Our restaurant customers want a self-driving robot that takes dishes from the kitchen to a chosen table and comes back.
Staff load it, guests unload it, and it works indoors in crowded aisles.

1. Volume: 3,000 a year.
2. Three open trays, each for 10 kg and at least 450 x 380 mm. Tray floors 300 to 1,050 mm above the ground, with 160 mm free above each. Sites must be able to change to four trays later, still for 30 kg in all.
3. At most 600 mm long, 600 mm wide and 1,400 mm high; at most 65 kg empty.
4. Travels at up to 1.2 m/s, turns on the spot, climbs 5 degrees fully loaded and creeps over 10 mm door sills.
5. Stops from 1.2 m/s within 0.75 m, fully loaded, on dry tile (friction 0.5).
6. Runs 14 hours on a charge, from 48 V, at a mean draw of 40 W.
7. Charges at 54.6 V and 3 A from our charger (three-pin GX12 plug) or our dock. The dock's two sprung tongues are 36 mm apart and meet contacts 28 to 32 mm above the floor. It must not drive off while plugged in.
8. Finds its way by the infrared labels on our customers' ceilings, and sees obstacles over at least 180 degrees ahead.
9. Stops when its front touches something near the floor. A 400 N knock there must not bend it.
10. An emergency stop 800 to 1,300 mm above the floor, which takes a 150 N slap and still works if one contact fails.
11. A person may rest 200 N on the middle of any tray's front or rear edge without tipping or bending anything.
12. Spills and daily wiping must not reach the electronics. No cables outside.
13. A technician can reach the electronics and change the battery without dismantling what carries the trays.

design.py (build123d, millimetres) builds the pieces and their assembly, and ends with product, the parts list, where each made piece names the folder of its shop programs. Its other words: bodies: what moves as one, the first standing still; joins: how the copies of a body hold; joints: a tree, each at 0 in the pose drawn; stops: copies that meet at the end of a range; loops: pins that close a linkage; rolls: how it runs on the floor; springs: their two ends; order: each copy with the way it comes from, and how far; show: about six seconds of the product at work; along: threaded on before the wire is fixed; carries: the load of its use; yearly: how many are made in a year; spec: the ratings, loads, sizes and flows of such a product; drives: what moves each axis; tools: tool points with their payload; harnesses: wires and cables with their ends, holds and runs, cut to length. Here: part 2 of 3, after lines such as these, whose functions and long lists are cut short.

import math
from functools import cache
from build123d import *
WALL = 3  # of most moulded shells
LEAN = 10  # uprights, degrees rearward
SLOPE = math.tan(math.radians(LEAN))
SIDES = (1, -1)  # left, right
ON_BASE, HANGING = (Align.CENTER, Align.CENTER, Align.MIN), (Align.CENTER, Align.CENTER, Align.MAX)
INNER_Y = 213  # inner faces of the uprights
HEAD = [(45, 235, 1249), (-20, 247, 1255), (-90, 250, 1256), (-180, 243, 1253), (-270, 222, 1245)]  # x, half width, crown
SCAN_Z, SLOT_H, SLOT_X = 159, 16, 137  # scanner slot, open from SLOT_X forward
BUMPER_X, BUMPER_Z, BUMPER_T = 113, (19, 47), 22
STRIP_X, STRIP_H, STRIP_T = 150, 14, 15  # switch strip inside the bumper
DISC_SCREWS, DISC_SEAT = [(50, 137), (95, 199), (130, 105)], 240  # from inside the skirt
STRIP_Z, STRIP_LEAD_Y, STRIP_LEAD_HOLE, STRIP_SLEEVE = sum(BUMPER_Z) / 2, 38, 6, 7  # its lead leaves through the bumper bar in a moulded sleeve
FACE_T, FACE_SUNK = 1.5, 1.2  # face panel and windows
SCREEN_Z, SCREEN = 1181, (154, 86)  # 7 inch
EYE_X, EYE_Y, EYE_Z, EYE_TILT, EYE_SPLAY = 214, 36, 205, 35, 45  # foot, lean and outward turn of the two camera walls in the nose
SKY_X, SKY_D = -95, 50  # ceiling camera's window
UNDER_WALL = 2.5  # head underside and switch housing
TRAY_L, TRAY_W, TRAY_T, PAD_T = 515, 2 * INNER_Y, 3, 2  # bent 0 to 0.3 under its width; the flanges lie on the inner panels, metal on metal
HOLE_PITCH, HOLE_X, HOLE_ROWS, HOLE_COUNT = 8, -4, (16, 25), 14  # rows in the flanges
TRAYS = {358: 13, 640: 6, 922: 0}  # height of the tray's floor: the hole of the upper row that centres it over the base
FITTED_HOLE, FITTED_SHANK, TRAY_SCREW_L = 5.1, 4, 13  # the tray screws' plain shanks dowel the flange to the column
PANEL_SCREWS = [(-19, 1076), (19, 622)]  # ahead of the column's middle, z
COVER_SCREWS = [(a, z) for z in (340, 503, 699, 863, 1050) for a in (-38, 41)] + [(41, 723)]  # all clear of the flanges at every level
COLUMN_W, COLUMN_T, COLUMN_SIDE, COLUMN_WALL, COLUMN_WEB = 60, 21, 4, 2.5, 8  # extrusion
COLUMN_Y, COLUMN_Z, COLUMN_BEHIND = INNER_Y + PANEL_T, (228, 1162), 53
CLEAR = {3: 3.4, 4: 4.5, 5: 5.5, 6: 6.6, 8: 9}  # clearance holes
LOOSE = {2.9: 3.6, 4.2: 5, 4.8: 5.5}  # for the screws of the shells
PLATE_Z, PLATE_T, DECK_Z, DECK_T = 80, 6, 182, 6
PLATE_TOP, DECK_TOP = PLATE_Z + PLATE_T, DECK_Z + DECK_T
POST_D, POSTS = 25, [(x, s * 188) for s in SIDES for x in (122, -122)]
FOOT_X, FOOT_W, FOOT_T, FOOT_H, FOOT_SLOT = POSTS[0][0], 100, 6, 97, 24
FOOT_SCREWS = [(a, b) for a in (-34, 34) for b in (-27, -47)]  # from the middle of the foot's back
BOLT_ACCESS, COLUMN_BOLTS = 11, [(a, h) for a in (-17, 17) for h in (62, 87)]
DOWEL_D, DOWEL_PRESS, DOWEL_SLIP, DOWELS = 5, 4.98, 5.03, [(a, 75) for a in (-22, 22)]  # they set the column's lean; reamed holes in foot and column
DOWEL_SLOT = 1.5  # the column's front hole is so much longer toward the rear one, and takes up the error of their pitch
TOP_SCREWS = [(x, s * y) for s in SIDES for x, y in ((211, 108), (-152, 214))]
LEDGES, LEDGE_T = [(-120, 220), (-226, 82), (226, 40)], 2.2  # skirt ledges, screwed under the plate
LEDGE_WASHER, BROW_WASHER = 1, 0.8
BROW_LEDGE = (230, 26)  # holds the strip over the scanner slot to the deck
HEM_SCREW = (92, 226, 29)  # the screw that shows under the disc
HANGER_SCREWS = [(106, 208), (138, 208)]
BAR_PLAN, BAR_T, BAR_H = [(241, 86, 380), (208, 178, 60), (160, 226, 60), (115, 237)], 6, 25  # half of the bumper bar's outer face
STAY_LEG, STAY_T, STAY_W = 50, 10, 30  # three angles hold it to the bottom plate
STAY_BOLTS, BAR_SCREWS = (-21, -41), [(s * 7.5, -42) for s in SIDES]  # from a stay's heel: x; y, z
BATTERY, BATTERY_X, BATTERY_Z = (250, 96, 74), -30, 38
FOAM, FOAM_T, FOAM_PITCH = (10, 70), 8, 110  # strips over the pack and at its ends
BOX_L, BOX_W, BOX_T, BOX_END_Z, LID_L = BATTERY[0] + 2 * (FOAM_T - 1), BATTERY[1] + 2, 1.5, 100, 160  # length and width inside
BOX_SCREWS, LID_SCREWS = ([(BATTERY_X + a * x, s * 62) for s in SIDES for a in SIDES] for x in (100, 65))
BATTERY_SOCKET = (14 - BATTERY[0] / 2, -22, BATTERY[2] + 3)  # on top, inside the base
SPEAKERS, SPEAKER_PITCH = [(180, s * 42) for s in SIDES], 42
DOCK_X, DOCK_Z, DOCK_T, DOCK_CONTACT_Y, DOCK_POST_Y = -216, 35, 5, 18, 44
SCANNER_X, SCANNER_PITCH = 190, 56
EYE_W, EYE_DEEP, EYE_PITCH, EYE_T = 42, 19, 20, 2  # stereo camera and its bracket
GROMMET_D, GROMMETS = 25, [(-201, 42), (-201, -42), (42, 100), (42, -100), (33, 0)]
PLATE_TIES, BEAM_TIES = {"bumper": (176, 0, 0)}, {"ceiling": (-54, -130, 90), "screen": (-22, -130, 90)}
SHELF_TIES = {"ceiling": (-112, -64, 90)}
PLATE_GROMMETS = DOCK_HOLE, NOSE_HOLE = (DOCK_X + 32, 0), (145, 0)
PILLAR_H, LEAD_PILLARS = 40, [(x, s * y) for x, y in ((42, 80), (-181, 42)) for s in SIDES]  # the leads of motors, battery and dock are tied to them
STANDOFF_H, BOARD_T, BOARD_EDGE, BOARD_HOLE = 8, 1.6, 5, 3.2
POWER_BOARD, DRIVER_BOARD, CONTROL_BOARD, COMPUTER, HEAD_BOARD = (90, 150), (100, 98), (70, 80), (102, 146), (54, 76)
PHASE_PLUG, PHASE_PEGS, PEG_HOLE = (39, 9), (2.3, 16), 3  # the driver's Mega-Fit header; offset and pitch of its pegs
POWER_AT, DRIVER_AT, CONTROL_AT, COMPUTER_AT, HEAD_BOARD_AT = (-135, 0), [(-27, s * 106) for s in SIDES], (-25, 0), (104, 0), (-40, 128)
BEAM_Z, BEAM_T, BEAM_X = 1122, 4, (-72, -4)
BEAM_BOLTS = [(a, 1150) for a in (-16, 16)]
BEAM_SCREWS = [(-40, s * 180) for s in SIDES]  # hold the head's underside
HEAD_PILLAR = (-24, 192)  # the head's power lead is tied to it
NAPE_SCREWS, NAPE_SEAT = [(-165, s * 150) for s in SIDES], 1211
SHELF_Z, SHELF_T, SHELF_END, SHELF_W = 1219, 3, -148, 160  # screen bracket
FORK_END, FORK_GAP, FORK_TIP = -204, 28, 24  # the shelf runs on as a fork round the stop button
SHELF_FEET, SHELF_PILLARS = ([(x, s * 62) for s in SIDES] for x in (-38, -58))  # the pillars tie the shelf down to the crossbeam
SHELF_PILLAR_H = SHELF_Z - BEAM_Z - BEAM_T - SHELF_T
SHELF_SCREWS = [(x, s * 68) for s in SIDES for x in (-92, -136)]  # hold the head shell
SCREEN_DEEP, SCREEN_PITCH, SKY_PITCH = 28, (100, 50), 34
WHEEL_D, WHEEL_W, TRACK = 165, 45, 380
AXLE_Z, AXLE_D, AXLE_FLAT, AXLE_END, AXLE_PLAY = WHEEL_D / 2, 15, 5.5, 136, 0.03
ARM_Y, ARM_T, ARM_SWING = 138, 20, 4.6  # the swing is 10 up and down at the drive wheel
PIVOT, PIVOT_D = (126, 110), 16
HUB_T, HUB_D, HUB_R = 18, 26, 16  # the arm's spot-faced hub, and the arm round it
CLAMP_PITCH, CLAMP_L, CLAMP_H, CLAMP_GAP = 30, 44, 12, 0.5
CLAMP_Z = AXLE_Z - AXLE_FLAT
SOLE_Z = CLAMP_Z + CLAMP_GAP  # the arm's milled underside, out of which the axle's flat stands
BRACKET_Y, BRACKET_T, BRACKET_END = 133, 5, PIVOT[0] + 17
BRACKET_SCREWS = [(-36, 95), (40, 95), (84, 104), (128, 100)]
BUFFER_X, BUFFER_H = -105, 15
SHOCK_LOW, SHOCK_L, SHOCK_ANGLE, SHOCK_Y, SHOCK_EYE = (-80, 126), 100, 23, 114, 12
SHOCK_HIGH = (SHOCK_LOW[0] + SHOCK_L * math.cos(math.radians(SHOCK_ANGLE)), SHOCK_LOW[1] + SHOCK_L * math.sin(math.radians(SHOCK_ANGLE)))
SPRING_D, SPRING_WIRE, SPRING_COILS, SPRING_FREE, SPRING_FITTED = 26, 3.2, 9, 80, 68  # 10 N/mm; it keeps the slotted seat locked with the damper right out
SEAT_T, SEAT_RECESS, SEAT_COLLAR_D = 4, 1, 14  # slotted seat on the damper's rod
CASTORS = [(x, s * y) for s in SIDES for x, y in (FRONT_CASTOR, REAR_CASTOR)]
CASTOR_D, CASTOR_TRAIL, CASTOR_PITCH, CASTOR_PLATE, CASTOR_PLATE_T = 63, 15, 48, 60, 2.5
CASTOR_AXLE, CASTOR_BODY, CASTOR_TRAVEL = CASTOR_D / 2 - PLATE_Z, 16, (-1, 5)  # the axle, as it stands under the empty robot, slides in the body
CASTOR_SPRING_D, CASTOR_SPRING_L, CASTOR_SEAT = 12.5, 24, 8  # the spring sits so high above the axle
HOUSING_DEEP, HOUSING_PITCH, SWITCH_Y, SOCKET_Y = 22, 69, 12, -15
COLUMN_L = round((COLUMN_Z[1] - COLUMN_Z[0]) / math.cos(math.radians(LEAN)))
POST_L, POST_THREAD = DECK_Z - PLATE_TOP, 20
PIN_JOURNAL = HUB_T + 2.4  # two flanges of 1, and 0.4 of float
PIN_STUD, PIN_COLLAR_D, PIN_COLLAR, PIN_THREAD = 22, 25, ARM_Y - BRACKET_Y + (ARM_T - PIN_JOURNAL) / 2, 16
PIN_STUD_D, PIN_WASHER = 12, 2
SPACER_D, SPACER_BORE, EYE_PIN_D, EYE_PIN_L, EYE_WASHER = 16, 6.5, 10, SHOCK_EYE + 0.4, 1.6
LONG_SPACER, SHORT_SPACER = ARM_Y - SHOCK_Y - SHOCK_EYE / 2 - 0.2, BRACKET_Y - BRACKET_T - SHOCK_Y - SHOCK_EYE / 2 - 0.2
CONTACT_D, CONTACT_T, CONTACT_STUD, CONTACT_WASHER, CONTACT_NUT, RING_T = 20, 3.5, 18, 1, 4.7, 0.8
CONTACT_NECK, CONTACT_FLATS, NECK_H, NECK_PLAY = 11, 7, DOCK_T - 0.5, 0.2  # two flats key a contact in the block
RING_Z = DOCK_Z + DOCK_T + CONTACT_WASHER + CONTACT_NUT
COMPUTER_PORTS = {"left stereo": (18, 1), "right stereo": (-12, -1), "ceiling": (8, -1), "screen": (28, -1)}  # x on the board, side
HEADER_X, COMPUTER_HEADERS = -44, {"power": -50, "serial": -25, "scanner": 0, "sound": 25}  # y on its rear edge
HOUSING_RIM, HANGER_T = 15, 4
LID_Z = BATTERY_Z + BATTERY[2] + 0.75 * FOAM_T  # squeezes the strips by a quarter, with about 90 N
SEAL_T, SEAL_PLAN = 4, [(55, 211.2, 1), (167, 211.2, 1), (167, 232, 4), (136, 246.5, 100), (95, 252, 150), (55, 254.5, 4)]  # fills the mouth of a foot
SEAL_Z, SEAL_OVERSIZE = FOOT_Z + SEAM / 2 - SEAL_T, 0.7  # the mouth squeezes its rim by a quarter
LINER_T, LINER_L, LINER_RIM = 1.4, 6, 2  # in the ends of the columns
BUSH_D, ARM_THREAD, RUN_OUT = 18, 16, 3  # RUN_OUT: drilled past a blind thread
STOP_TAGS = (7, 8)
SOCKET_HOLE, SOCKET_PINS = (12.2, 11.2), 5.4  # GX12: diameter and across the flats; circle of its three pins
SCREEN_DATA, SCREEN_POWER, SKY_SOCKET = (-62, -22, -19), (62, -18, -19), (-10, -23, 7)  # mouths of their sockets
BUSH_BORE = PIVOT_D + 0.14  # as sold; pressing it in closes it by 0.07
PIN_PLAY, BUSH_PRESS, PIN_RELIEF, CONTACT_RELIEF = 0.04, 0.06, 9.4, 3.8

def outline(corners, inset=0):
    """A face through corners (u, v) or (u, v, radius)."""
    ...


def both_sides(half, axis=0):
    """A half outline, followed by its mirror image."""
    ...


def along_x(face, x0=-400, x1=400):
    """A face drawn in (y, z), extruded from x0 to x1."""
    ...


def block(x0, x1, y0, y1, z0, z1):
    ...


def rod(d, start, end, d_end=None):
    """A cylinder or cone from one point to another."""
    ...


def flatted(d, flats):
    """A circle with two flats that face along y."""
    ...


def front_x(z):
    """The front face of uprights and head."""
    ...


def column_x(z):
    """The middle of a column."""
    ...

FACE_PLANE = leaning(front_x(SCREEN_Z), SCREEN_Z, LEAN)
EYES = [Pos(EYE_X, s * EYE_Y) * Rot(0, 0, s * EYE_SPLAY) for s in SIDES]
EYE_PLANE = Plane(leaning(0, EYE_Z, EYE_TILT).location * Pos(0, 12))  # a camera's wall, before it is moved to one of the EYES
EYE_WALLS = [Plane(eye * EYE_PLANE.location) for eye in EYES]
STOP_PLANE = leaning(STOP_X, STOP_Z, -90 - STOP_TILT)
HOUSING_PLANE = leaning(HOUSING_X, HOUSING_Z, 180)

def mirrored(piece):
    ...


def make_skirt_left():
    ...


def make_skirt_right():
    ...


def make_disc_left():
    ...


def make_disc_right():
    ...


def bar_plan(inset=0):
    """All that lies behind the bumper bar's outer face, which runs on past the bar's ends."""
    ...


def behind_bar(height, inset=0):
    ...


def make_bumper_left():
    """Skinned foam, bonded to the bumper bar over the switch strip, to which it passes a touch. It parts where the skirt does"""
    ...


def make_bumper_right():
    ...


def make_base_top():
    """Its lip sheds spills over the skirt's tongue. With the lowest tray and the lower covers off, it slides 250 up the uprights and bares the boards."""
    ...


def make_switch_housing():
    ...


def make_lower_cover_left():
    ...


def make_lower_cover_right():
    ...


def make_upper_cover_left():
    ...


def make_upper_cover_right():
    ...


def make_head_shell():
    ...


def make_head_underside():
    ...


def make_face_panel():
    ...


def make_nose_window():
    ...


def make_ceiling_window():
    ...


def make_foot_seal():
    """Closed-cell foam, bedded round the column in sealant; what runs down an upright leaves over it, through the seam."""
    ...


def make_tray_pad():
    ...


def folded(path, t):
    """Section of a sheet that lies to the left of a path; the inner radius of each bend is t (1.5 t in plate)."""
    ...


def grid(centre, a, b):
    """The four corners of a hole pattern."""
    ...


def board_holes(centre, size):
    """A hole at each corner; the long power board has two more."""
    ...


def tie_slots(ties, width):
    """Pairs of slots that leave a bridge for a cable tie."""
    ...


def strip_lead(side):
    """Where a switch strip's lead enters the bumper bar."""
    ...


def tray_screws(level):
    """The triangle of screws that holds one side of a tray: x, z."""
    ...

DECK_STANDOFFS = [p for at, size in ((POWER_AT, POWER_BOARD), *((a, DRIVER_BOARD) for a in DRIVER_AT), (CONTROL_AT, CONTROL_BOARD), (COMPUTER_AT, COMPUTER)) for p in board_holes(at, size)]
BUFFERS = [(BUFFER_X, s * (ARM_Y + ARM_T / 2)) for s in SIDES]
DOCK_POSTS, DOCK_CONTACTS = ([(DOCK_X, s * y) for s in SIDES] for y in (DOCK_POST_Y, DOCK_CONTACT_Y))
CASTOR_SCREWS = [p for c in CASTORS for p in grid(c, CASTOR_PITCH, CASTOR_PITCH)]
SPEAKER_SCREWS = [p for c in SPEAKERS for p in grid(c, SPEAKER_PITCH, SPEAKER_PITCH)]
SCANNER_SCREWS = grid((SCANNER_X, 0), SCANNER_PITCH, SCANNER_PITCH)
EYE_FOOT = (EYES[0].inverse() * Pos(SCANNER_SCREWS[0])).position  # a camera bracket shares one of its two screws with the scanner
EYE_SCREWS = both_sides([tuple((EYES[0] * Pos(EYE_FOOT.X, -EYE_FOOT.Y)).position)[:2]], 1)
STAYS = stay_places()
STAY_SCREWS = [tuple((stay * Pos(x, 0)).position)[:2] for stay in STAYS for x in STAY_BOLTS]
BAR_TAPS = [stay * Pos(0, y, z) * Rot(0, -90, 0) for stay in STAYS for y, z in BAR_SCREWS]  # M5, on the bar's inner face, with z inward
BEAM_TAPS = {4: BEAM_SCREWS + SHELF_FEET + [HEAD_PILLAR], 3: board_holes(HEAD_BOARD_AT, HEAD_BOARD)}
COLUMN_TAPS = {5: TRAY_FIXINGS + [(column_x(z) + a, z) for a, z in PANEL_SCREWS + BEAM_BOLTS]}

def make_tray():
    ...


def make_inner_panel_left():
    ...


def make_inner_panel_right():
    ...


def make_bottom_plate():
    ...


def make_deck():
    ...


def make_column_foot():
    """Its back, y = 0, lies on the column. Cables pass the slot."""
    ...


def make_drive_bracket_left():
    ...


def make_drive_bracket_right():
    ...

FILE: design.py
def arm_outline(stock=0):
    """stock: what is left under the sole until the axle's seat has been reamed."""
    (x, z), half, travel = PIVOT, CLAMP_L / 2, (PIVOT[0] - BUFFER_X) * math.sin(math.radians(ARM_SWING))
    low, high = PLATE_TOP + BUFFER_H + travel, DECK_Z - BUFFER_H - travel
    boss = [(-half, 90, 6), (-half, SOLE_Z - stock), (half, SOLE_Z - stock), (half, z - HUB_R, 10)]
    tail = [(-85, high, 20), (-117, high, 3), (-117, low, 3), (-94, low, 4), (-88, 115, 6)]
    return outline([*boss, (x + HUB_R, z - HUB_R, HUB_R - 1), (x + HUB_R, z + HUB_R + 1, HUB_R - 1), (-15, 118, 60), *tail])


def make_suspension_arm():
    """Drawn about its middle plane, so that one piece serves both sides. The seats of bush and axle are reamed in one set-up, which fixes toe and camber."""
    with BuildPart() as arm:
        with BuildSketch(Plane.XZ):
            add(arm_outline())
            for d, spot in ((BUSH_D, PIVOT), (AXLE_D, (0, AXLE_Z)), (6, SHOCK_LOW)):  # 18 H7, 15 H7, M6
                with Locations(spot):
                    Circle(d / 2, mode=Mode.SUBTRACT)
        extrude(amount=ARM_T / 2, both=True)
        with Locations([Plane((PIVOT[0], s * HUB_T / 2, PIVOT[1]), z_dir=(0, s, 0)) for s in SIDES]):
            Cylinder(HUB_D / 2, ARM_T, align=ON_BASE, mode=Mode.SUBTRACT)
        with Locations([(s * CLAMP_PITCH / 2, 0, SOLE_Z) for s in SIDES]):
            Hole(3, ARM_THREAD)  # M6
            Hole(2.5, ARM_THREAD + RUN_OUT)
    return arm.part


def make_skirt_hanger_left():
    x, y, z = HEM_SCREW
    with BuildPart() as hanger:
        extrude(Plane.YZ * folded([(y, z - 10), (y, PLATE_Z), (y - 27, PLATE_Z)], HANGER_T), 160)
        with BuildSketch(Plane.XZ):
            add(outline([(x - 8, z - 7, 5), (x + 18, z - 7, 5), (146, 62, 5), (146, 90), (98, 90), (98, 52, 10), (x - 8, z + 8, 8)]))
            with Locations((x, z)):
                Circle(2, mode=Mode.SUBTRACT)
        extrude(amount=-300, mode=Mode.INTERSECT)
        with Locations([(a, b, PLATE_Z) for a, b in HANGER_SCREWS]):
            Hole(CLEAR[4] / 2, 5)
    return hanger.part


def make_skirt_hanger_right():
    return mirrored(make_skirt_hanger_left())


def battery_hat(path, length, screws):
    with BuildPart() as hat:
        extrude(Plane.YZ.offset(BATTERY_X) * folded(path, BOX_T), length / 2, both=True)
        with Locations([(x, y, PLATE_TOP) for x, y in screws]):
            Hole(CLEAR[5] / 2, 10)
    return hat.part


def make_battery_box():
    """A pan under the plate, so that the pack drops out with four screws. Its ends stand up through the plate and keep the pack off the cut edge."""
    x, y, floor = BOX_L / 2 + BOX_T, BOX_W / 2 + BOX_T, BATTERY_Z - BOX_T
    with BuildPart() as pan:
        add(battery_hat(both_sides([(-72, PLATE_Z - BOX_T), (-y, PLATE_Z - BOX_T), (-y, floor)]), BOX_L - 2 * BOX_T, BOX_SCREWS))
        extrude(Pos(BATTERY_X, 0) * (Plane.XZ * folded(both_sides([(-x, BOX_END_Z), (-x, floor)]), BOX_T)), BOX_W / 2 - BOX_T, both=True)
    return pan.part


def make_battery_lid():
    return battery_hat(both_sides([(-72, PLATE_TOP), (-BOX_W / 2, PLATE_TOP), (-BOX_W / 2, LID_Z)]), LID_L, LID_SCREWS)


def make_battery_pad():
    with BuildPart() as pad:
        with BuildSketch():
            RectangleRounded(*FOAM, 2)
        extrude(amount=FOAM_T)
    return pad.part


def make_camera_bracket():
    back = EYE_PLANE.offset(-EYE_DEEP)
    top = back.from_local_coords((0, 9))
    heel = top.X + (top.Z - DECK_TOP - EYE_T) * math.tan(math.radians(EYE_TILT))
    with BuildPart() as bracket:
        extrude(Plane.XZ * folded([(EYE_FOOT.X + 7, DECK_TOP + EYE_T), (heel, DECK_TOP + EYE_T), (top.X, top.Z)], EYE_T), EYE_PITCH / 2 + 6, both=True)
        with Locations([back.location * Pos(s * EYE_PITCH / 2, 0) for s in SIDES] + [Pos(EYE_FOOT.X, s * EYE_FOOT.Y, DECK_TOP) for s in SIDES]):
            Hole(CLEAR[3] / 2, 3)
    return bracket.part


def make_crossbeam():
    with BuildPart() as beam:
        add(along_x(folded(both_sides([(-COLUMN_Y, COLUMN_Z[1] - 2), (-COLUMN_Y, BEAM_Z)]), BEAM_T), *BEAM_X))
        extrude(Pos(0, 0, BEAM_Z) * tie_slots(BEAM_TIES, BEAM_T), BEAM_T, mode=Mode.SUBTRACT)
        for d, spots in (*BEAM_TAPS.items(), (CLEAR[4], SHELF_PILLARS)):
            with Locations([(x, y, BEAM_Z) for x, y in spots]):
                Hole(d / 2, 5)
        with BuildSketch(Plane.XZ):
            with Locations([(column_x(z) + a, z) for a, z in BEAM_BOLTS]):
                Circle(CLEAR[5] / 2)
        extrude(amount=300, both=True, mode=Mode.SUBTRACT)
    return beam.part


def make_screen_bracket():
    """A foot on the crossbeam, a leaning web for the screen, and a shelf for the ceiling camera and the head shell, whose fork backs the stop button."""
    foot, top, web = BEAM_Z + BEAM_T, SHELF_Z + SHELF_T, SCREEN_DEEP / math.cos(math.radians(LEAN))
    with BuildPart() as bracket:
        extrude(Plane.XZ * folded([(-66, foot), (front_x(foot) - web, foot), (front_x(top) - web, top), (SHELF_END, top)], SHELF_T), SHELF_W / 2, both=True)
        prong = [(SHELF_END + 10, SHELF_W / 2), (SHELF_END - 10, SHELF_W / 2, 10), (FORK_END, FORK_GAP / 2 + FORK_TIP, 5), (FORK_END, FORK_GAP / 2, 3), (SHELF_END - 1, FORK_GAP / 2, 8)]
        extrude(Pos(0, 0, SHELF_Z) * outline(both_sides(prong, axis=1)), SHELF_T)
        with Locations([(x, y, foot) for x, y in SHELF_FEET + SHELF_PILLARS] + [(x, y, top) for x, y in SHELF_SCREWS + SHELF_PILLARS]):
            Hole(LOOSE[4.2] / 2, SHELF_T + 1)
        extrude(Pos(0, 0, SHELF_Z) * tie_slots(SHELF_TIES, SHELF_T), SHELF_T, mode=Mode.SUBTRACT)
        with Locations([(x, y, top) for x, y in SHELF_FEET]):
            Hole(5, SHELF_T + 1)  # driver access
        with Locations([FACE_PLANE.location * Pos(a, b, -SCREEN_DEEP) for a, b in grid((0, 0), *SCREEN_PITCH)] + [Pos(x, y, top) for x, y in grid((SKY_X, 0), SKY_PITCH, SKY_PITCH)]):
            Hole(CLEAR[3] / 2, SHELF_T + 1)
    return bracket.part


# ---------------------------------------------------------------- extruded, turned and milled
def column_section():
    """Outline and hollow of the extrusion, across x and y."""
    a, b = COLUMN_W / 2, COLUMN_W / 2 - COLUMN_SIDE
    return outline(both_sides([(a, 0, 1), (a, COLUMN_T, 3)])), outline(both_sides([(b, COLUMN_WEB, 1), (b, COLUMN_T - COLUMN_WALL, 1)]))


def column_place(side):
    return Pos(column_x(COLUMN_Z[0]), side * COLUMN_Y, COLUMN_Z[0]) * Rot(0, -LEAN, 0)


def on_foot(spots):
    return [(FOOT_X + a, DECK_TOP + h) for a, h in spots]


@cache
def make_column_left():
    """Drawn upright; it is fitted leaning."""
    outer, hollow = column_section()
    bolts, (rear, front) = on_foot(COLUMN_BOLTS), on_foot(DOWELS)
    with BuildPart() as column:
        extrude(outer - hollow, COLUMN_L)
        for d, spots in (*COLUMN_TAPS.items(), (CLEAR[6], bolts), (DOWEL_SLIP, [rear])):
            with Locations([column_place(1).inverse() * Pos(x, COLUMN_Y, z) * Rot(90, 0, 0) for x, z in spots]):
                Hole(d / 2, COLUMN_WEB + 1)
        with Locations([column_place(1).inverse() * Pos(x, COLUMN_Y + COLUMN_T, z) * Rot(90, 0, 0) for x, z in bolts]):
            Hole(BOLT_ACCESS / 2, COLUMN_WALL + 1)  # the bolts' heads pass the outer wall and bear on the web
        with BuildSketch(column_place(1).inverse() * Pos(front[0], COLUMN_Y, front[1]) * Rot(90, 0, 0)):
            SlotCenterToCenter(DOWEL_SLOT, DOWEL_SLIP)
        extrude(amount=-COLUMN_WEB - 1, mode=Mode.SUBTRACT)
    return column.part


def make_column_right():
    return mirrored(make_column_left())


def make_column_liner():
    """A soft bush in a column's end, z = 0, which keeps the cables off the sawn edge."""
    outer, hollow = column_section()
    size, middle = hollow.bounding_box().size, hollow.center()
    with BuildPart() as liner:
        extrude(outer, -LINER_RIM)
        with BuildSketch():
            with Locations(middle):
                RectangleRounded(size.X + 0.2, size.Y + 0.2, 1.1)
        extrude(amount=LINER_L, taper=1)
        with BuildSketch(Plane.XY.offset(-LINER_RIM)):
            with Locations(middle):
                RectangleRounded(size.X - 2 * LINER_T, size.Y - 2 * LINER_T, 1)
        extrude(amount=LINER_RIM + LINER_L, taper=1, mode=Mode.SUBTRACT)
        fillet(liner.faces().sort_by(Axis.Z)[0].inner_wires()[0].edges(), 1.5)
    return liner.part


def make_bumper_bar():
    """Flat steel, bent to the nose. It carries switch strips and foam, and takes a knock into the frame, past the skirt"""
    knee, end = (Vector(*p[:2]) for p in BAR_PLAN[-2:])
    square = (end - knee).rotate(Axis.Z, 90)
    with BuildPart() as bar:
        with BuildSketch(Plane.XY.offset(STRIP_Z)):
            add(bar_plan() - bar_plan(BAR_T))
            add(outline(both_sides([tuple(end + square)[:2], tuple(end - square)[:2], (0, 300)], axis=1)), mode=Mode.SUBTRACT)  # ends sawn square
        extrude(amount=BAR_H / 2, both=True)
        with Locations(BAR_TAPS):
            Hole(2.5, BAR_T + 1)
        with Locations([Plane(strip_lead(s), z_dir=(1, 0, 0)) for s in SIDES]):
            Hole(STRIP_LEAD_HOLE / 2, BAR_T + 1)
    return bar.part


def make_bumper_stay():
    """A length of angle; its heel is the origin"""
    with BuildPart() as stay:
        with BuildSketch(Plane.XZ):
            add(outline([(0, 0), (-STAY_LEG, 0), (-STAY_LEG, -STAY_T), (-STAY_T, -STAY_T), (-STAY_T, -STAY_LEG), (0, -STAY_LEG)]))
        extrude(amount=STAY_W / 2, both=True)
        with Locations([(x, 0) for x in STAY_BOLTS]):
            Hole(CLEAR[6] / 2)
        with Locations([Plane((0, y, z), z_dir=(1, 0, 0)) for y, z in BAR_SCREWS]):
            Hole(CLEAR[5] / 2)
    return stay.part


def turned(profile):
    """A round piece from its half section: r, z."""
    with BuildPart() as piece:
        with BuildSketch(Plane.XZ):
            add(outline(profile))
        revolve(axis=Axis.Z)
    return piece.part


def make_post():
    with BuildPart() as post:
        Cylinder(POST_D / 2, POST_L, align=ON_BASE)
        chamfer(post.edges().filter_by(GeomType.CIRCLE), 0.5)
        with Locations((0, 0, 0), (0, 0, POST_L)):
            Hole(4, POST_THREAD)  # M8
            Hole(3.4, POST_THREAD + RUN_OUT)
    return post.part


def make_pivot_pin():
    """An M12 stud with a relief, a collar that seats on the bracket at z = 0, and the journal, tapped M8."""
    r, j, end = PIN_STUD_D / 2, (PIVOT_D - PIN_PLAY) / 2, PIN_COLLAR + PIN_JOURNAL
    stud = [(0, -PIN_STUD), (r - 1, -PIN_STUD), (r, 1 - PIN_STUD), (r, -2.5), (PIN_RELIEF / 2, -2.5), (PIN_RELIEF / 2, 0)]
    bore = [(4, end), (4, end - PIN_THREAD), (3.4, end - PIN_THREAD), (3.4, end - PIN_THREAD - RUN_OUT), (0, end - PIN_THREAD - RUN_OUT - 2)]
    return turned([*stud, (PIN_COLLAR_D / 2, 0), (PIN_COLLAR_D / 2, PIN_COLLAR), (j, PIN_COLLAR), (j, end - 0.5), (j - 0.5, end), *bore])


def ring(outer, bore, length):
    return turned([(bore / 2, 0), (outer / 2, 0), (outer / 2, length), (bore / 2, length)])


def stepped_spacer(length):
    """A screw clamps it from end to end; the damper's eye turns on its step."""
    bore, r, pin, end = SPACER_BORE / 2, SPACER_D / 2, (EYE_PIN_D - PIN_PLAY) / 2, length + EYE_PIN_L
    return turned([(bore, 0), (r, 0), (r, length), (pin, length), (pin, end - 0.3), (pin - 0.3, end), (bore, end)])


def make_long_spacer():
    return stepped_spacer(LONG_SPACER)


def make_short_spacer():
    return stepped_spacer(SHORT_SPACER)


def make_spring():
    return ring(SPRING_D, SPRING_D - 2 * SPRING_WIRE, SPRING_FITTED)


def make_axle_clamp():
    """Its top, z = 0, lies on the axle's flat: it presses the axle into its seat and bears the motor's torque."""
    with BuildPart() as clamp:
        Box(CLAMP_L, ARM_T, CLAMP_H, align=HANGING)
        with GridLocations(CLAMP_PITCH, 0, 2, 1):
            Hole(CLEAR[6] / 2)
    return clamp.part


def make_electrode_block():
    with BuildPart() as bar:
        with BuildSketch():
            RectangleRounded(28, 2 * DOCK_POST_Y + 20, 6)
            with GridLocations(0, 2 * DOCK_CONTACT_Y, 1, 2):
                add(flatted(CONTACT_NECK + NECK_PLAY, CONTACT_FLATS + NECK_PLAY), mode=Mode.SUBTRACT)
            with GridLocations(0, 2 * DOCK_POST_Y, 1, 2):
                Circle(CLEAR[4] / 2, mode=Mode.SUBTRACT)
        extrude(amount=DOCK_T)
    return bar.part


def make_dock_contact():
    """A pad that rides onto the dock's sprung tongue, a neck with two flats, and an M5 stud."""
    r, neck, relief = CONTACT_D / 2, CONTACT_NECK / 2, CONTACT_RELIEF / 2
    stud = [(relief, NECK_H), (relief, NECK_H + 2), (2.5, NECK_H + 2), (2.5, CONTACT_STUD - 0.6), (1.9, CONTACT_STUD), (0, CONTACT_STUD)]
    with BuildPart() as contact:
        add(turned([(0, -CONTACT_T), (r - 2, -CONTACT_T), (r, 2 - CONTACT_T), (r, 0), (neck, 0), (neck, NECK_H), *stud]))
        with GridLocations(0, CONTACT_FLATS + CONTACT_NECK, 1, 2):
            Box(CONTACT_NECK, CONTACT_NECK, NECK_H, align=ON_BASE, mode=Mode.SUBTRACT)
    return contact.part


# ---------------------------------------------------------------- circuit boards
def bare_board(size):
    with BuildPart() as board:
        with BuildSketch():
            Rectangle(*size)
            with Locations(board_holes((0, 0), size)):
                Circle(BOARD_HOLE / 2, mode=Mode.SUBTRACT)
        extrude(amount=BOARD_T)
    return board.part


def make_power_board():
    return bare_board(POWER_BOARD)


def make_motor_driver():
    with BuildPart() as board:
        add(bare_board(DRIVER_BOARD))
        with Locations([(PHASE_PLUG[0] + PHASE_PEGS[0], PHASE_PLUG[1] + s * PHASE_PEGS[1] / 2) for s in SIDES]):
            Hole(PEG_HOLE / 2)
    return board.part


def make_control_board():
    return bare_board(CONTROL_BOARD)


def make_head_board():
    return bare_board(HEAD_BOARD)


# Hub motor: its axis is z, pointing outboard from the middle of the tyre; the axle's flat faces -x
MOTOR_BEARINGS = (-23, 9)


def make_motor_stator():
    end, shoulder, seat = AXLE_END - TRACK / 2, ARM_Y + ARM_T - TRACK / 2, (AXLE_D - AXLE_PLAY) / 2
    with BuildPart() as stator:
        add(turned([(4.5, end), (7, end), (seat, end + 0.5), (seat, shoulder), (AXLE_D / 2, shoulder), (AXLE_D / 2, -12), (10, -12), (10, -3), (36, -3), (36, -11), (42, -11), (42, 11), (36, 11), (36, 3), (10, 3), (10, 9), (AXLE_D / 2, 9), (AXLE_D / 2, 20), (0, 20), (0, end + 2), (4.5, end + 2)]))
        with PolarLocations(50.5, 27):  # teeth
            Box(18, 5, 22)
        add(block(-AXLE_FLAT, -10, -10, 10, end, shoulder), mode=Mode.SUBTRACT)
    return stator.part


def make_motor_winding():
    with BuildPart() as winding:
        Cylinder(56, 30)
        Cylinder(42, 30, mode=Mode.SUBTRACT)
        with PolarLocations(50.5, 27):
            Box(20, 5, 22, mode=Mode.SUBTRACT)
    return winding.part


def make_motor_encoder():
    return turned([(12, -6), (33, -6), (33, -3), (12, -3)])


def make_motor_rotor():
    return turned([(17.5, -23), (24, -23), (28, -21), (68, -21), (68, 21), (60, 22), (0, 23.5), (0, 21), (15, 21), (15, 20), (17.5, 20), (17.5, 9), (22, 9), (22, 18), (63, 18), (63, -18), (22, -18), (22, -12), (17.5, -12)])


def make_motor_magnets():
    with BuildPart() as magnets:
        Cylinder(63, 24)
        Cylinder(60.2, 24, mode=Mode.SUBTRACT)
        with PolarLocations(60.5, 30):
            Box(3, 1.5, 24, mode=Mode.SUBTRACT)
    return magnets.part


def make_tyre():
    return turned([(68, -WHEEL_W / 2), (WHEEL_D / 2, -WHEEL_W / 2, 9), (WHEEL_D / 2, WHEEL_W / 2, 9), (68, WHEEL_W / 2)])


def make_castor_plate():
    with BuildPart() as plate:
        with BuildSketch():
            RectangleRounded(CASTOR_PLATE, CASTOR_PLATE, 5)
            with GridLocations(CASTOR_PITCH, CASTOR_PITCH, 2, 2):
                Circle(CLEAR[6] / 2, mode=Mode.SUBTRACT)
        extrude(amount=-CASTOR_PLATE_T)
        Cylinder(19, 7, align=HANGING)  # ball race
        Cylinder(4, 28, align=HANGING)  # king pin
    return plate.part


def make_castor_fork():
    droop, bump = CASTOR_TRAVEL
    with BuildPart() as fork:
        add(rod(38, (0, 0, -7.1), (0, 0, -10.5)))
        with BuildSketch(Plane.XZ):
            add(outline([(-CASTOR_TRAIL - 11, CASTOR_AXLE - 11, 6), (-CASTOR_TRAIL + 11, CASTOR_AXLE - 11, 6), (12, -30, 8), (12, -10), (-CASTOR_TRAIL - 11, -10, 3)]))
            with Locations((-CASTOR_TRAIL, CASTOR_AXLE + (droop + bump) / 2)):
                SlotOverall(bump - droop + 8, 8.1, rotation=90, mode=Mode.SUBTRACT)
        extrude(amount=CASTOR_BODY / 2, both=True)
        Cylinder(4.05, 28.1, align=HANGING, mode=Mode.SUBTRACT)
        with Locations((-CASTOR_TRAIL, 0, CASTOR_AXLE + CASTOR_SEAT + CASTOR_SPRING_L)):
            Cylinder(CASTOR_SPRING_D / 2 + 0.1, CASTOR_D, align=HANGING, mode=Mode.SUBTRACT)
    return fork.part


def make_castor_axle():
    """The axle, along y, in the plunger that bears the spring."""
    with BuildPart() as axle:
        Cylinder(CASTOR_SPRING_D / 2, 2 * CASTOR_SEAT)
        add([rod(d, (0, s * y, 0), (0, s * 18.4, 0)) for s in SIDES for d, y in ((8, 0), (12, 17.1))])
    return axle.part


def make_castor_wheel():
    r, back = CASTOR_D / 2, CASTOR_BODY / 2 + 0.2
    return turned([(4.05, back), (r, back, 2), (r, 18.4, 3), (r - 7, 18.4), (r - 8, 16.5), (10, 16.5), (9, 17), (4.05, 17)])


def make_damper_body():
    """From the upper eye, along z; the eye's axis is y."""
    seat = (SHOCK_L - SPRING_FITTED) / 2
    with BuildPart() as body:
        Cylinder(8, SHOCK_EYE, rotation=(90, 0, 0))
        add(turned([(0, 5), (5, 5), (5, seat - 3), (SPRING_D / 2, seat - 3), (SPRING_D / 2, seat), (9, seat), (9, 66), (3.05, 66), (3.05, 56), (7, 56), (7, 20), (0, 20)]))
        Cylinder(EYE_PIN_D / 2 + 0.03, SHOCK_EYE, rotation=(90, 0, 0), mode=Mode.SUBTRACT)
    return body.part


def make_damper_rod():
    collar, r = (SHOCK_L + SPRING_FITTED) / 2 + SEAT_T - SEAT_RECESS, SEAT_COLLAR_D / 2
    with BuildPart() as piston:
        add(turned([(0, 39), (6.95, 39), (6.95, 45), (3, 45), (3, collar), (r, collar), (r, collar + 3), (5, collar + 3), (5, SHOCK_L - 5), (0, SHOCK_L - 5)]))
        with Locations((0, 0, SHOCK_L)):
            Cylinder(8, SHOCK_EYE, rotation=(90, 0, 0))
            Cylinder(EYE_PIN_D / 2 + 0.03, SHOCK_EYE, rotation=(90, 0, 0), mode=Mode.SUBTRACT)
    return piston.part


def make_damper_seat():
    """It slips onto the rod from the side, under the spring, and its recess then locks over the collar."""
    face, pilot, r = (SHOCK_L + SPRING_FITTED) / 2, SPRING_D / 2 - SPRING_WIRE - 0.5, SEAT_COLLAR_D / 2 + 0.1
    back = face + SEAT_T
    with BuildPart() as seat:
        add(turned([(3.1, face - 1), (pilot, face - 1), (pilot, face), (SPRING_D / 2, face), (SPRING_D / 2, back), (r, back), (r, back - SEAT_RECESS), (3.1, back - SEAT_RECESS)]))
        Box(SPRING_D, 6.2, SHOCK_L, align=(Align.MIN, Align.CENTER, Align.MIN), mode=Mode.SUBTRACT)
    return seat.part


def make_bush():
    bore, r = BUSH_BORE / 2, (BUSH_D + BUSH_PRESS) / 2
    return turned([(bore, -8), (r - 0.4, -8), (r, -7.2), (r, 0), (12, 0), (12, 1), (bore, 1)])


def make_buffer():
    return turned([(0, -BUFFER_H), (8.4, -BUFFER_H, 2), (10, 0), (3, 0), (3, 10), (0, 10)])


def make_grommet(panel):
    r = GROMMET_D / 2
    return turned([(r - 3, -2, 1.5), (r + 1.5, -2, 1.5), (r + 1.5, 0), (r, 0), (r, panel), (r + 3, panel), (r + 3, panel + 2, 1.5), (r - 3, panel + 2, 1.5)])


def make_battery():
    with BuildPart() as pack:
        Box(*BATTERY, align=ON_BASE)
        fillet(pack.edges().filter_by(Axis.X), 5)
        with Locations(BATTERY_SOCKET):
            Box(8.5, 16, 4, align=HANGING)  # XT60
    return pack.part


def make_scanner():
    """It hangs head down under the deck."""
    with BuildPart() as scanner:
        with BuildSketch():
            RectangleRounded(68, 68, 6)
        extrude(amount=-14)
        Cylinder(31, DECK_Z - SCAN_Z + 12, align=HANGING)
        fillet(scanner.edges().group_by(Axis.Z)[0], 4)
        with GridLocations(SCANNER_PITCH, SCANNER_PITCH, 2, 2):
            Hole(1.5, 8)
    return scanner.part


def make_stereo_camera():
    with BuildPart() as camera:
        with BuildSketch():
            RectangleRounded(EYE_W, 15, 3)
        extrude(amount=14)
        with GridLocations(EYE_PITCH, 0, 2, 1):
            Cylinder(4.5, 15.2, align=ON_BASE)
            Hole(1.5, 6)
    return camera.part


def make_ceiling_camera():
    with BuildPart() as camera:
        with BuildSketch():
            RectangleRounded(42, 42, 4)
        extrude(amount=14)
        with Locations(SKY_SOCKET):
            Box(8.3, 4, 4.3, align=(Align.CENTER, Align.MIN, Align.CENTER))
        Cylinder(19, 25, align=ON_BASE)
        Cylinder(7, 29.5, align=ON_BASE)  # lens
        with PolarLocations(14, 8):
            Cylinder(2.5, 28, align=ON_BASE)  # infrared lamps
        with GridLocations(SKY_PITCH, SKY_PITCH, 2, 2):
            Hole(1.5, 6)
    return camera.part

def make_screen():
    """z = 0 is the front face of the head."""
    with BuildPart() as screen:
        with BuildSketch(Plane.XY.offset(-WALL - 0.5)):
            RectangleRounded(165, 100, 2)
        extrude(amount=-7)
        with BuildSketch(Plane.XY.offset(-SCREEN_DEEP)):  # its computer
            RectangleRounded(120, 70, 3)
        extrude(amount=20)
        add([block(0, x, y - 5, y + 5, z - 3, z + 3) for x, y, z in (SCREEN_DATA, SCREEN_POWER)])
        with Locations([(a, b, -SCREEN_DEEP) for a, b in grid((0, 0), *SCREEN_PITCH)]):
            Hole(1.5, 6)
    return screen.part


def make_screen_glass():
    with BuildPart() as glass:
        with BuildSketch(Plane.XY.offset(-WALL - 0.5)):
            RectangleRounded(SCREEN[0] - 0.8, SCREEN[1] - 0.8, 1)
        extrude(amount=WALL + 0.5 + FACE_T - FACE_SUNK)
    return glass.part


def make_computer():
    with BuildPart() as computer:
        add(bare_board(COMPUTER))
        add(block(-30, 36, -42, 42, BOARD_T, 8))
        with Locations((3, 0, 8)):
            with GridLocations(0, 8, 1, 11):  # heat sink
                Box(66, 2, 18, align=ON_BASE)
        add([block(x - 8, x + 8, s * 53, s * COMPUTER[1] / 2, BOARD_T, 16) for x, s in COMPUTER_PORTS.values()])
        with Locations([(x, s * COMPUTER[1] / 2, 9) for x, s in COMPUTER_PORTS.values()]):
            Box(12.5, 24, 5.1, mode=Mode.SUBTRACT)  # USB-A
        add([block(HEADER_X - 3, HEADER_X + 3, y - 7, y + 7, BOARD_T, 8) for y in COMPUTER_HEADERS.values()])
    return computer.part


def make_loudspeaker():
    with BuildPart() as speaker:
        with BuildSketch():
            RectangleRounded(52, 52, 5)
            with GridLocations(SPEAKER_PITCH, SPEAKER_PITCH, 2, 2):
                Circle(CLEAR[3] / 2, mode=Mode.SUBTRACT)
        extrude(amount=2)
        add(turned([(0, 2), (23.5, 2), (14, 20), (20, 20), (20, 31), (18, 31), (18, 34), (0, 34)]))
        Cone(22, 7, 9, align=ON_BASE, mode=Mode.SUBTRACT)
        add(block(-25, -15, -8, 8, 11, 13))  # solder tags
    return speaker.part


@cache
def make_switch_strip_left():
    with BuildPart() as strip:
        add(behind_bar(STRIP_H - 0.4, 0.1 - STRIP_T) & block(STRIP_X, 300, 2, 300, *BUMPER_Z))
        add(behind_bar(BAR_H), mode=Mode.SUBTRACT)
        add(rod(STRIP_LEAD_HOLE - 0.2, strip_lead(1) + (1, 0, 0), strip_lead(1) - (STRIP_SLEEVE, 0, 0)))
    return strip.part


def make_switch_strip_right():
    return mirrored(make_switch_strip_left())


def make_power_switch():
    with BuildPart() as switch:
        add(turned([(0, -14), (9.5, -14), (9.9, -7), (10.6, -UNDER_WALL), (9.9, -UNDER_WALL), (9.9, 0), (11.5, 0), (11, 2), (8.3, 2), (6, 3.6), (0, 4.2)]))
        add(block(0, 10.7, -1, 1, -UNDER_WALL, 0))  # key
        with Locations((0, -3.5, -18), (0, 3.5, -18)):
            Box(4.8, 0.8, 8)
    return switch.part


def make_charge_socket():
    with BuildPart() as socket:
        add(turned([(0, -6.5), (6, -6.5), (6, -2), (7.5, -2), (7.5, 0), (6, 0), (6, 7), (4.8, 7), (4.8, 0), (0, 0)]))
        with GridLocations(0, SOCKET_HOLE[1] + 1.8, 1, 2):  # flats on the thread
            Box(12, 2, 7, align=ON_BASE, mode=Mode.SUBTRACT)
        with Locations((0, 0, -2.5)):
            with PolarLocations(SOCKET_PINS / 2, 3):
                Cylinder(0.7, 15)
    return socket.part


def make_stop_body():
    with BuildPart() as body:
        add(turned([(0, -28), (7.9, -28), (7.9, -9.5), (8, -9.5), (8, 0), (10, 0), (10, 5, 1.2), (6.7, 5), (6.7, 0), (0, 0)]))
        add(block(-0.75, 0.75, 0, 9.6, -2.2, 0))  # key
        with Locations((0, 0, -28)):
            with GridLocations(*STOP_TAGS, 2, 2):  # solder tags of two NC contacts
                Box(2.8, 0.5, 3, align=HANGING)
    return body.part


def make_stop_head():
    return turned([(0, 4), (6.6, 4), (6.6, 13), (15, 13, 1.5), (15, 27, 7), (0, 27)])


# ---------------------------------------------------------------- fasteners
def screw(d, length, head, key, deep):
    """head: its half section above z = 0; key: across the flats of its socket, or 0 for a cross recess."""
    with BuildPart() as piece:
        add(turned([(0, -length), (0.4 * d, -length), (d / 2, 0.1 * d - length), (d / 2, 0), *head, (0, head[-1][1])]))
        with BuildSketch(Plane.XY.offset(head[-1][1])):
            if key:
                RegularPolygon(key / 2, 6, major_radius=False)
            else:
                Rectangle(0.9 * d, 0.22 * d)
                Rectangle(0.22 * d, 0.9 * d)
        extrude(amount=-deep, mode=Mode.SUBTRACT)
    return piece.part


def make_cap_screw(d, length):
    across, key = {5: (8.5, 4), 6: (10, 5), 8: (13, 6)}[d]
    return screw(d, length, [(across / 2, 0), (across / 2, 0.9 * d), (0.45 * across, d)], key, 0.55 * d)


def button_head(d):
    across = {4: 7.6, 5: 9.5, 6: 10.5}[d]
    return [(across / 2, 0), (across / 2, 0.08 * d), (0.42 * across, 0.32 * d), (0.24 * across, 0.55 * d)]


def make_button_screw(d, length):
    return screw(d, length, button_head(d), {4: 2.5, 5: 3, 6: 4}[d], 0.35 * d)


def make_tray_screw():
    """A fitted button screw M5, plain for FITTED_SHANK under its head."""
    return make_button_screw(5, TRAY_SCREW_L)


def make_pan_screw(d, length):
    return screw(d, length, [(0.94 * d, 0), (0.94 * d, 0.45 * d), (0.6 * d, 0.8 * d)], 0, 0.5 * d)


def make_nut(d, flats, height, collar=0):
    with BuildPart() as nut:
        with BuildSketch():
            RegularPolygon(flats / 2, 6, major_radius=False)
        extrude(amount=height)
        if collar:
            Cylinder(flats / 2 - 0.5, height + collar, align=ON_BASE)
        Hole(d / 2)
    return nut.part


def make_dowel(d, length):
    with BuildPart() as dowel:
        Cylinder(d / 2, length, align=ON_BASE)
        chamfer(dowel.edges().filter_by(GeomType.CIRCLE), 0.4)
    return dowel.part


def make_standoff(d, flats, height):
    with BuildPart() as standoff:
        with BuildSketch():
            RegularPolygon(flats / 2, 6, major_radius=False)
        extrude(amount=height)
        Cylinder(d / 2, 2 * d, align=HANGING)
        with Locations((0, 0, height)):
            Hole(d / 2, 2 * d)
    return standoff.part


def make_shelf_pillar():
    with BuildPart() as pillar:
        with BuildSketch():
            RegularPolygon(3.5, 6, major_radius=False)
        extrude(amount=SHELF_PILLAR_H)
        with Locations((0, 0, 0), (0, 0, SHELF_PILLAR_H)):
            Hole(2, 12)
    return pillar.part


# ---------------------------------------------------------------- where the copies stand
UP, DOWN, AHEAD, ASTERN = (0, 0, 1), (0, 0, -1), (1, 0, 0), (-1, 0, 0)
ALONG_COLUMN = Vector(-SLOPE, 0, 1).normalized()
SHOCK_WAY = Vector(SHOCK_LOW[0] - SHOCK_HIGH[0], 0, SHOCK_LOW[1] - SHOCK_HIGH[1]).normalized()
BOARD_Z, HEAD_BOARD_Z = DECK_TOP + STANDOFF_H, BEAM_Z + BEAM_T + STANDOFF_H
ARM_MID, SPRING_SEAT = ARM_Y + ARM_T / 2, (SHOCK_L - SPRING_FITTED) / 2


def level(spots, z, way=UP):
    """Places at a height, with their z along way."""
    return [Plane((x, y, z), x_dir=AHEAD, z_dir=way).location for x, y in spots]


def abreast(spots, y, outward=1):
    """Places (x, z) on the left, then on the right, with their z outward or inward."""
    return [Plane((x, s * y, z), x_dir=UP, z_dir=(0, s * outward, 0)).location for s in SIDES for x, z in spots]


def behind(plane, spots, depth):
    """Places behind a plane, facing away from it."""
    return [plane.location * Pos(a, b, -depth) * Rot(180, 0, 0) for a, b in spots]


def on_column(spots):
    return [(column_x(z) + a, z) for a, z in spots]


MOTORS = abreast([(0, AXLE_Z)], TRACK / 2)
SHOCKS = [Plane((SHOCK_HIGH[0], s * SHOCK_Y, SHOCK_HIGH[1]), x_dir=Vector(0, 1, 0).cross(SHOCK_WAY), z_dir=SHOCK_WAY).location for s in SIDES]
TRAY_PLACES = [Pos(tray_screws(z)[0][0] - HOLE_X - hole * HOLE_PITCH, 0, z) for z, hole in TRAYS.items()]
MOTOR_FIXED = ("Motor stator", "Motor winding", "Motor encoder", "Motor bearing inner")
MOTOR_TURNING = ("Motor rotor", "Motor magnets", "Tyre", "Motor bearing outer")
PLACES = {
    **{name: [m * Pos(0, 0, z) for m in MOTORS for z in MOTOR_BEARINGS] if "bearing" in name else MOTORS for name in MOTOR_FIXED + MOTOR_TURNING},
    "Suspension arm": [Pos(0, s * ARM_MID) for s in SIDES],
    "Pivot pin": abreast([PIVOT], BRACKET_Y),
    "Pivot nut": abreast([PIVOT], BRACKET_Y - BRACKET_T, -1),
    "Pivot bush": [p for pair in zip(abreast([PIVOT], ARM_MID - HUB_T / 2, -1), abreast([PIVOT], ARM_MID + HUB_T / 2)) for p in pair],
    "Pivot washer": abreast([PIVOT], BRACKET_Y + PIN_COLLAR + PIN_JOURNAL),
    "Pivot screw": abreast([PIVOT], BRACKET_Y + PIN_COLLAR + PIN_JOURNAL + PIN_WASHER),
    "Axle clamp": level([(0, s * ARM_MID) for s in SIDES], CLAMP_Z),
    "Clamp screw": level([(a * CLAMP_PITCH / 2, s * ARM_MID) for s in SIDES for a in SIDES], CLAMP_Z - CLAMP_H, DOWN),
    "Damper body": SHOCKS,
    "Damper rod": SHOCKS,
    "Damper seat": SHOCKS,
    "Spring": [p * Pos(0, 0, SPRING_SEAT) for p in SHOCKS],
    "Long spacer": abreast([SHOCK_LOW], ARM_Y, -1),
    "Lower damper washer": abreast([SHOCK_LOW], SHOCK_Y - EYE_PIN_L / 2, -1),
    "Lower damper screw": abreast([SHOCK_LOW], SHOCK_Y - EYE_PIN_L / 2 - EYE_WASHER, -1),
    "Short spacer": abreast([SHOCK_HIGH], BRACKET_Y - BRACKET_T, -1),
    "Upper damper washer": abreast([SHOCK_HIGH], SHOCK_Y - EYE_PIN_L / 2, -1),
    "Upper damper screw": abreast([SHOCK_HIGH], SHOCK_Y - EYE_PIN_L / 2 - EYE_WASHER, -1),
    "Damper nut": abreast([SHOCK_HIGH], BRACKET_Y),
    "Bracket screw": level(both_sides(BRACKET_SCREWS, 1), PLATE_TOP + BRACKET_T),
    "Bottom plate": [Pos(0, 0, PLATE_Z)],
    "Lower buffer": level(BUFFERS, PLATE_TOP, DOWN),
    "Upper buffer": level(BUFFERS, DECK_Z),
    "Castor plate": level(CASTORS, PLATE_Z),
    "Castor fork": level(CASTORS, PLATE_Z),
    "Castor axle": [Pos(x - CASTOR_TRAIL, y, CASTOR_D / 2) for x, y in CASTORS],
    "Castor spring": [Pos(x - CASTOR_TRAIL, y, CASTOR_D / 2 + CASTOR_SEAT) for x, y in CASTORS],
    "Castor wheel": [Pos(x - CASTOR_TRAIL, y, CASTOR_D / 2) * Rot(90 * s, 0, 0) for x, y in CASTORS for s in SIDES],
    "Castor screw": level(CASTOR_SCREWS, PLATE_Z - CASTOR_PLATE_T, DOWN),
    "Bumper stay": STAYS,
    "Bar screw": [tap * Pos(0, 0, STAY_T) for tap in BAR_TAPS],
    "Stay screw": level(STAY_SCREWS, PLATE_Z - STAY_T, DOWN),
    "Post": level(POSTS, PLATE_TOP),
    "Lower post screw": level(POSTS, PLATE_Z, DOWN),
    "Upper post screw": level(POSTS, DECK_TOP),
    "Battery": [Pos(BATTERY_X, 0, BATTERY_Z)],
    "Battery pad": level([(BATTERY_X + s * FOAM_PITCH / 2, 0) for s in SIDES], LID_Z, DOWN) + [Pos(BATTERY_X + s * BOX_L / 2, 0, PLATE_Z) * Rot(0, -90 * s, 0) for s in SIDES],
    "Battery screw": level(BOX_SCREWS, PLATE_Z - BOX_T, DOWN),
    "Lid screw": level(LID_SCREWS, PLATE_TOP + BOX_T),
    "Loudspeaker": level(SPEAKERS, PLATE_TOP),
    "Speaker screw": level(SPEAKER_SCREWS, PLATE_TOP + 2),
    "Electrode block": [Pos(DOCK_X, 0, DOCK_Z)],
    "Dock contact": level(DOCK_CONTACTS, DOCK_Z),
    "Contact washer": level(DOCK_CONTACTS, DOCK_Z + DOCK_T),
    "Contact nut": level(DOCK_CONTACTS, RING_Z - CONTACT_NUT),
    "Terminal nut": level(DOCK_CONTACTS, RING_Z + RING_T),
    "Dock standoff": level(DOCK_POSTS, PLATE_Z, DOWN),
    "Dock screw": level(DOCK_POSTS, DOCK_Z, DOWN),
    "Plate grommet": level(PLATE_GROMMETS, PLATE_Z),
    "Hanger screw": level(both_sides(HANGER_SCREWS, 1), PLATE_Z - HANGER_T, DOWN),
    "Deck": [Pos(0, 0, DECK_Z)],
    "Deck grommet": level(GROMMETS, DECK_Z),
    "Lead pillar": level(LEAD_PILLARS, DECK_Z, DOWN),
    "Scanner": [Pos(SCANNER_X, 0, DECK_Z)],
    "Scanner screw": level(SCANNER_SCREWS[2:], DECK_TOP) + level(SCANNER_SCREWS[:2], DECK_TOP + EYE_T),
    "Camera bracket": EYES,
    "Stereo camera": [wall.offset(-EYE_DEEP).location for wall in EYE_WALLS],
    "Stereo camera screw": [p for wall in EYE_WALLS for p in behind(wall, [(s * EYE_PITCH / 2, 0) for s in SIDES], EYE_DEEP + EYE_T)],
    "Camera bracket screw": level(EYE_SCREWS, DECK_TOP + EYE_T),
    "Deck standoff": level(DECK_STANDOFFS, DECK_TOP),
    "Board screw": level(DECK_STANDOFFS, BOARD_Z + BOARD_T),
    "Power board": level([POWER_AT], BOARD_Z),
    "Motor driver": level(DRIVER_AT, BOARD_Z),
    "Control board": level([CONTROL_AT], BOARD_Z),
    "Computer": level([COMPUTER_AT], BOARD_Z),
    "Switch housing": [HOUSING_PLANE.location],
    "Housing screw": behind(HOUSING_PLANE, [(s * HOUSING_PITCH / 2, 0) for s in SIDES], HOUSING_DEEP + DECK_T),
    "Power switch": [HOUSING_PLANE.location * Pos(SWITCH_Y, 0)],
    "Charge socket": [HOUSING_PLANE.location * Pos(SOCKET_Y, 0, -UNDER_WALL)],
    "Socket nut": [HOUSING_PLANE.location * Pos(SOCKET_Y, 0)],
    "Column foot": [Pos(FOOT_X, s * COLUMN_Y, DECK_TOP) * Rot(0, 0, 90 - 90 * s) for s in SIDES],
    "Foot screw": level([(FOOT_X + a, s * (COLUMN_Y + b)) for s in SIDES for a, b in FOOT_SCREWS], DECK_TOP + FOOT_T),
    "Column left": [column_place(1)],
    "Column right": [column_place(-1)],
    "Column dowel": abreast(on_foot(DOWELS), COLUMN_Y - FOOT_T),
    "Column bolt": abreast(on_foot(COLUMN_BOLTS), COLUMN_Y + COLUMN_WEB),
    "Column liner": [column_place(s) * Rot(0, 0, 90 - 90 * s) * end for s in SIDES for end in (Pos(), Pos(0, 0, COLUMN_L) * Rot(0, 180, 0))],
    "Foot seal": [Pos(0, 0, SEAL_Z), Pos(0, 0, SEAL_Z + SEAL_T) * Rot(180, 0, 0)],
    "Base top screw": level(TOP_SCREWS, DECK_Z, DOWN),
    "Nose window": [wall.location for wall in EYE_WALLS],
    "Disc screw": abreast(DISC_SCREWS, DISC_SEAT - 2, -1),
    "Ledge washer": level(both_sides(LEDGES, 1), PLATE_Z - LEDGE_T, DOWN),
    "Ledge screw": level(both_sides(LEDGES, 1), PLATE_Z - LEDGE_T - LEDGE_WASHER, DOWN),
    "Brow washer": level(both_sides([BROW_LEDGE], 1), DECK_Z - LEDGE_T, DOWN),
    "Brow screw": level(both_sides([BROW_LEDGE], 1), DECK_Z - LEDGE_T - BROW_WASHER, DOWN),
    "Hem screw": abreast([HEM_SCREW[::2]], HEM_SCREW[1] + 2.2),
    "Panel screw": abreast(on_column(PANEL_SCREWS), INNER_Y, -1),
    "Cover screw": abreast(on_column(COVER_SCREWS), INNER_Y, -1),
    "Beam bolt": abreast(on_column(BEAM_BOLTS), COLUMN_Y - BEAM_T, -1),
    "Screen": [FACE_PLANE.location],
    "Screen glass": [FACE_PLANE.location],
    "Screen screw": behind(FACE_PLANE, grid((0, 0), *SCREEN_PITCH), SCREEN_DEEP + SHELF_T),
    "Screen bracket screw": level(SHELF_FEET, BEAM_Z + BEAM_T + SHELF_T),
    "Shelf pillar": level(SHELF_PILLARS, SHELF_Z - SHELF_PILLAR_H),
    "Lower pillar screw": level(SHELF_PILLARS, BEAM_Z, DOWN),
    "Upper pillar screw": level(SHELF_PILLARS, SHELF_Z + SHELF_T),
    "Ceiling camera": [Pos(SKY_X, 0, SHELF_Z + SHELF_T)],
    "Ceiling camera screw": level(grid((SKY_X, 0), SKY_PITCH, SKY_PITCH), SHELF_Z, DOWN),
    "Head standoff": level(BEAM_TAPS[3], BEAM_Z + BEAM_T),
    "Head pillar": level([HEAD_PILLAR], BEAM_Z + BEAM_T),
    "Head board": level([HEAD_BOARD_AT], HEAD_BOARD_Z),
    "Head board screw": level(BEAM_TAPS[3], HEAD_BOARD_Z + BOARD_T),
    "Head shell screw": level(SHELF_SCREWS, SHELF_Z, DOWN),
    "Nape screw": level(NAPE_SCREWS, NAPE_SEAT - UNDER_WALL, DOWN),
    "Underside screw": level(BEAM_SCREWS, BEAM_Z - UNDER_WALL, DOWN),
    "Face panel": [FACE_PLANE.offset(-FACE_SUNK).location],
    "Ceiling window": [Pos(SKY_X, 0, HEAD[2][2] - FACE_T)],
    "Stop button": [STOP_PLANE.location],
    "Stop button head": [STOP_PLANE.location],
    "Stop button nut": behind(STOP_PLANE, [(0, 0)], UNDER_WALL),
    "Tray": TRAY_PLACES,
    "Tray pad": TRAY_PLACES,
    "Tray screw": abreast([p for z in TRAYS for p in tray_screws(z)], TRAY_W / 2 - TRAY_T, -1),
}


def placed(name, piece):
    return [place * piece for place in PLACES[name]]


if __name__ == "__main__":
    assembly = Compound(children=[
        *placed("Bottom plate", make_bottom_plate()),  # Bottom plate
        *placed("Deck", make_deck()),  # Deck
        *placed("Column foot", make_column_foot()),  # Column foot
        Location() * make_drive_bracket_left(),  # Drive bracket left-1
        Location() * make_drive_bracket_right(),  # Drive bracket right-1
        *placed("Suspension arm", make_suspension_arm()),  # Suspension arm
        *placed("Axle clamp", make_axle_clamp()),  # Axle clamp
        Location() * make_bumper_bar(),  # Bumper bar-1
        *placed("Bumper stay", make_bumper_stay()),  # Bumper stay
        Location() * make_skirt_hanger_left(),  # Skirt hanger left-1
        Location() * make_skirt_hanger_right(),  # Skirt hanger right-1
        Location() * make_crossbeam(),  # Crossbeam-1
        Location() * make_screen_bracket(),  # Screen bracket-1
        Location() * make_battery_box(),  # Battery box-1
        Location() * make_battery_lid(),  # Battery lid-1
        *placed("Camera bracket", make_camera_bracket()),  # Camera bracket
        *placed("Post", make_post()),  # Post
        *placed("Long spacer", make_long_spacer()),  # Long spacer
        *placed("Short spacer", make_short_spacer()),  # Short spacer
        *placed("Pivot pin", make_pivot_pin()),  # Pivot pin
        *placed("Spring", make_spring()),  # Spring
        *placed("Dock contact", make_dock_contact()),  # Dock contact
        *placed("Electrode block", make_electrode_block()),  # Electrode block
        *placed("Column left", make_column_left()),  # Column left
        *placed("Column right", make_column_right()),  # Column right
        *placed("Column liner", make_column_liner()),  # Column liner
        *placed("Foot seal", make_foot_seal()),  # Foot seal
        Location() * make_inner_panel_left(),  # Inner panel left-1
        Location() * make_inner_panel_right(),  # Inner panel right-1
        *placed("Tray", make_tray()),  # Tray
        *placed("Tray pad", make_tray_pad()),  # Tray pad
        *placed("Battery pad", make_battery_pad()),  # Battery pad
        Location() * make_bumper_left(),  # Bumper left-1
        Location() * make_bumper_right(),  # Bumper right-1
        Location() * make_skirt_left(),  # Skirt left-1
        Location() * make_skirt_right(),  # Skirt right-1
        *placed("Switch housing", make_switch_housing()),  # Switch housing
        Location() * make_base_top(),  # Base top-1
        Location() * make_disc_left(),  # Disc left-1
        Location() * make_disc_right(),  # Disc right-1
        Location() * make_lower_cover_left(),  # Lower cover left-1
        Location() * make_lower_cover_right(),  # Lower cover right-1
        Location() * make_upper_cover_left(),  # Upper cover left-1
        Location() * make_upper_cover_right(),  # Upper cover right-1
        Location() * make_head_shell(),  # Head shell-1
        Location() * make_head_underside(),  # Head underside-1
        *placed("Face panel", make_face_panel()),  # Face panel
        *placed("Nose window", make_nose_window()),  # Nose window
        *placed("Ceiling window", make_ceiling_window()),  # Ceiling window
        *placed("Power board", make_power_board()),  # Power board
        *placed("Motor driver", make_motor_driver()),  # Motor driver
        *placed("Control board", make_control_board()),  # Control board
        *placed("Head board", make_head_board()),  # Head board
        *placed("Motor stator", make_motor_stator()),  # Motor stator
        *placed("Motor winding", make_motor_winding()),  # Motor winding
        *placed("Motor encoder", make_motor_encoder()),  # Motor encoder
        *placed("Motor bearing inner", ring(21.4, AXLE_D, 11)),  # Motor bearing inner
        *placed("Motor bearing outer", ring(35, 21.6, 11)),  # Motor bearing outer
        *placed("Motor rotor", make_motor_rotor()),  # Motor rotor
        *placed("Motor magnets", make_motor_magnets()),  # Motor magnets
        *placed("Tyre", make_tyre()),  # Tyre
        *placed("Castor plate", make_castor_plate()),  # Castor plate
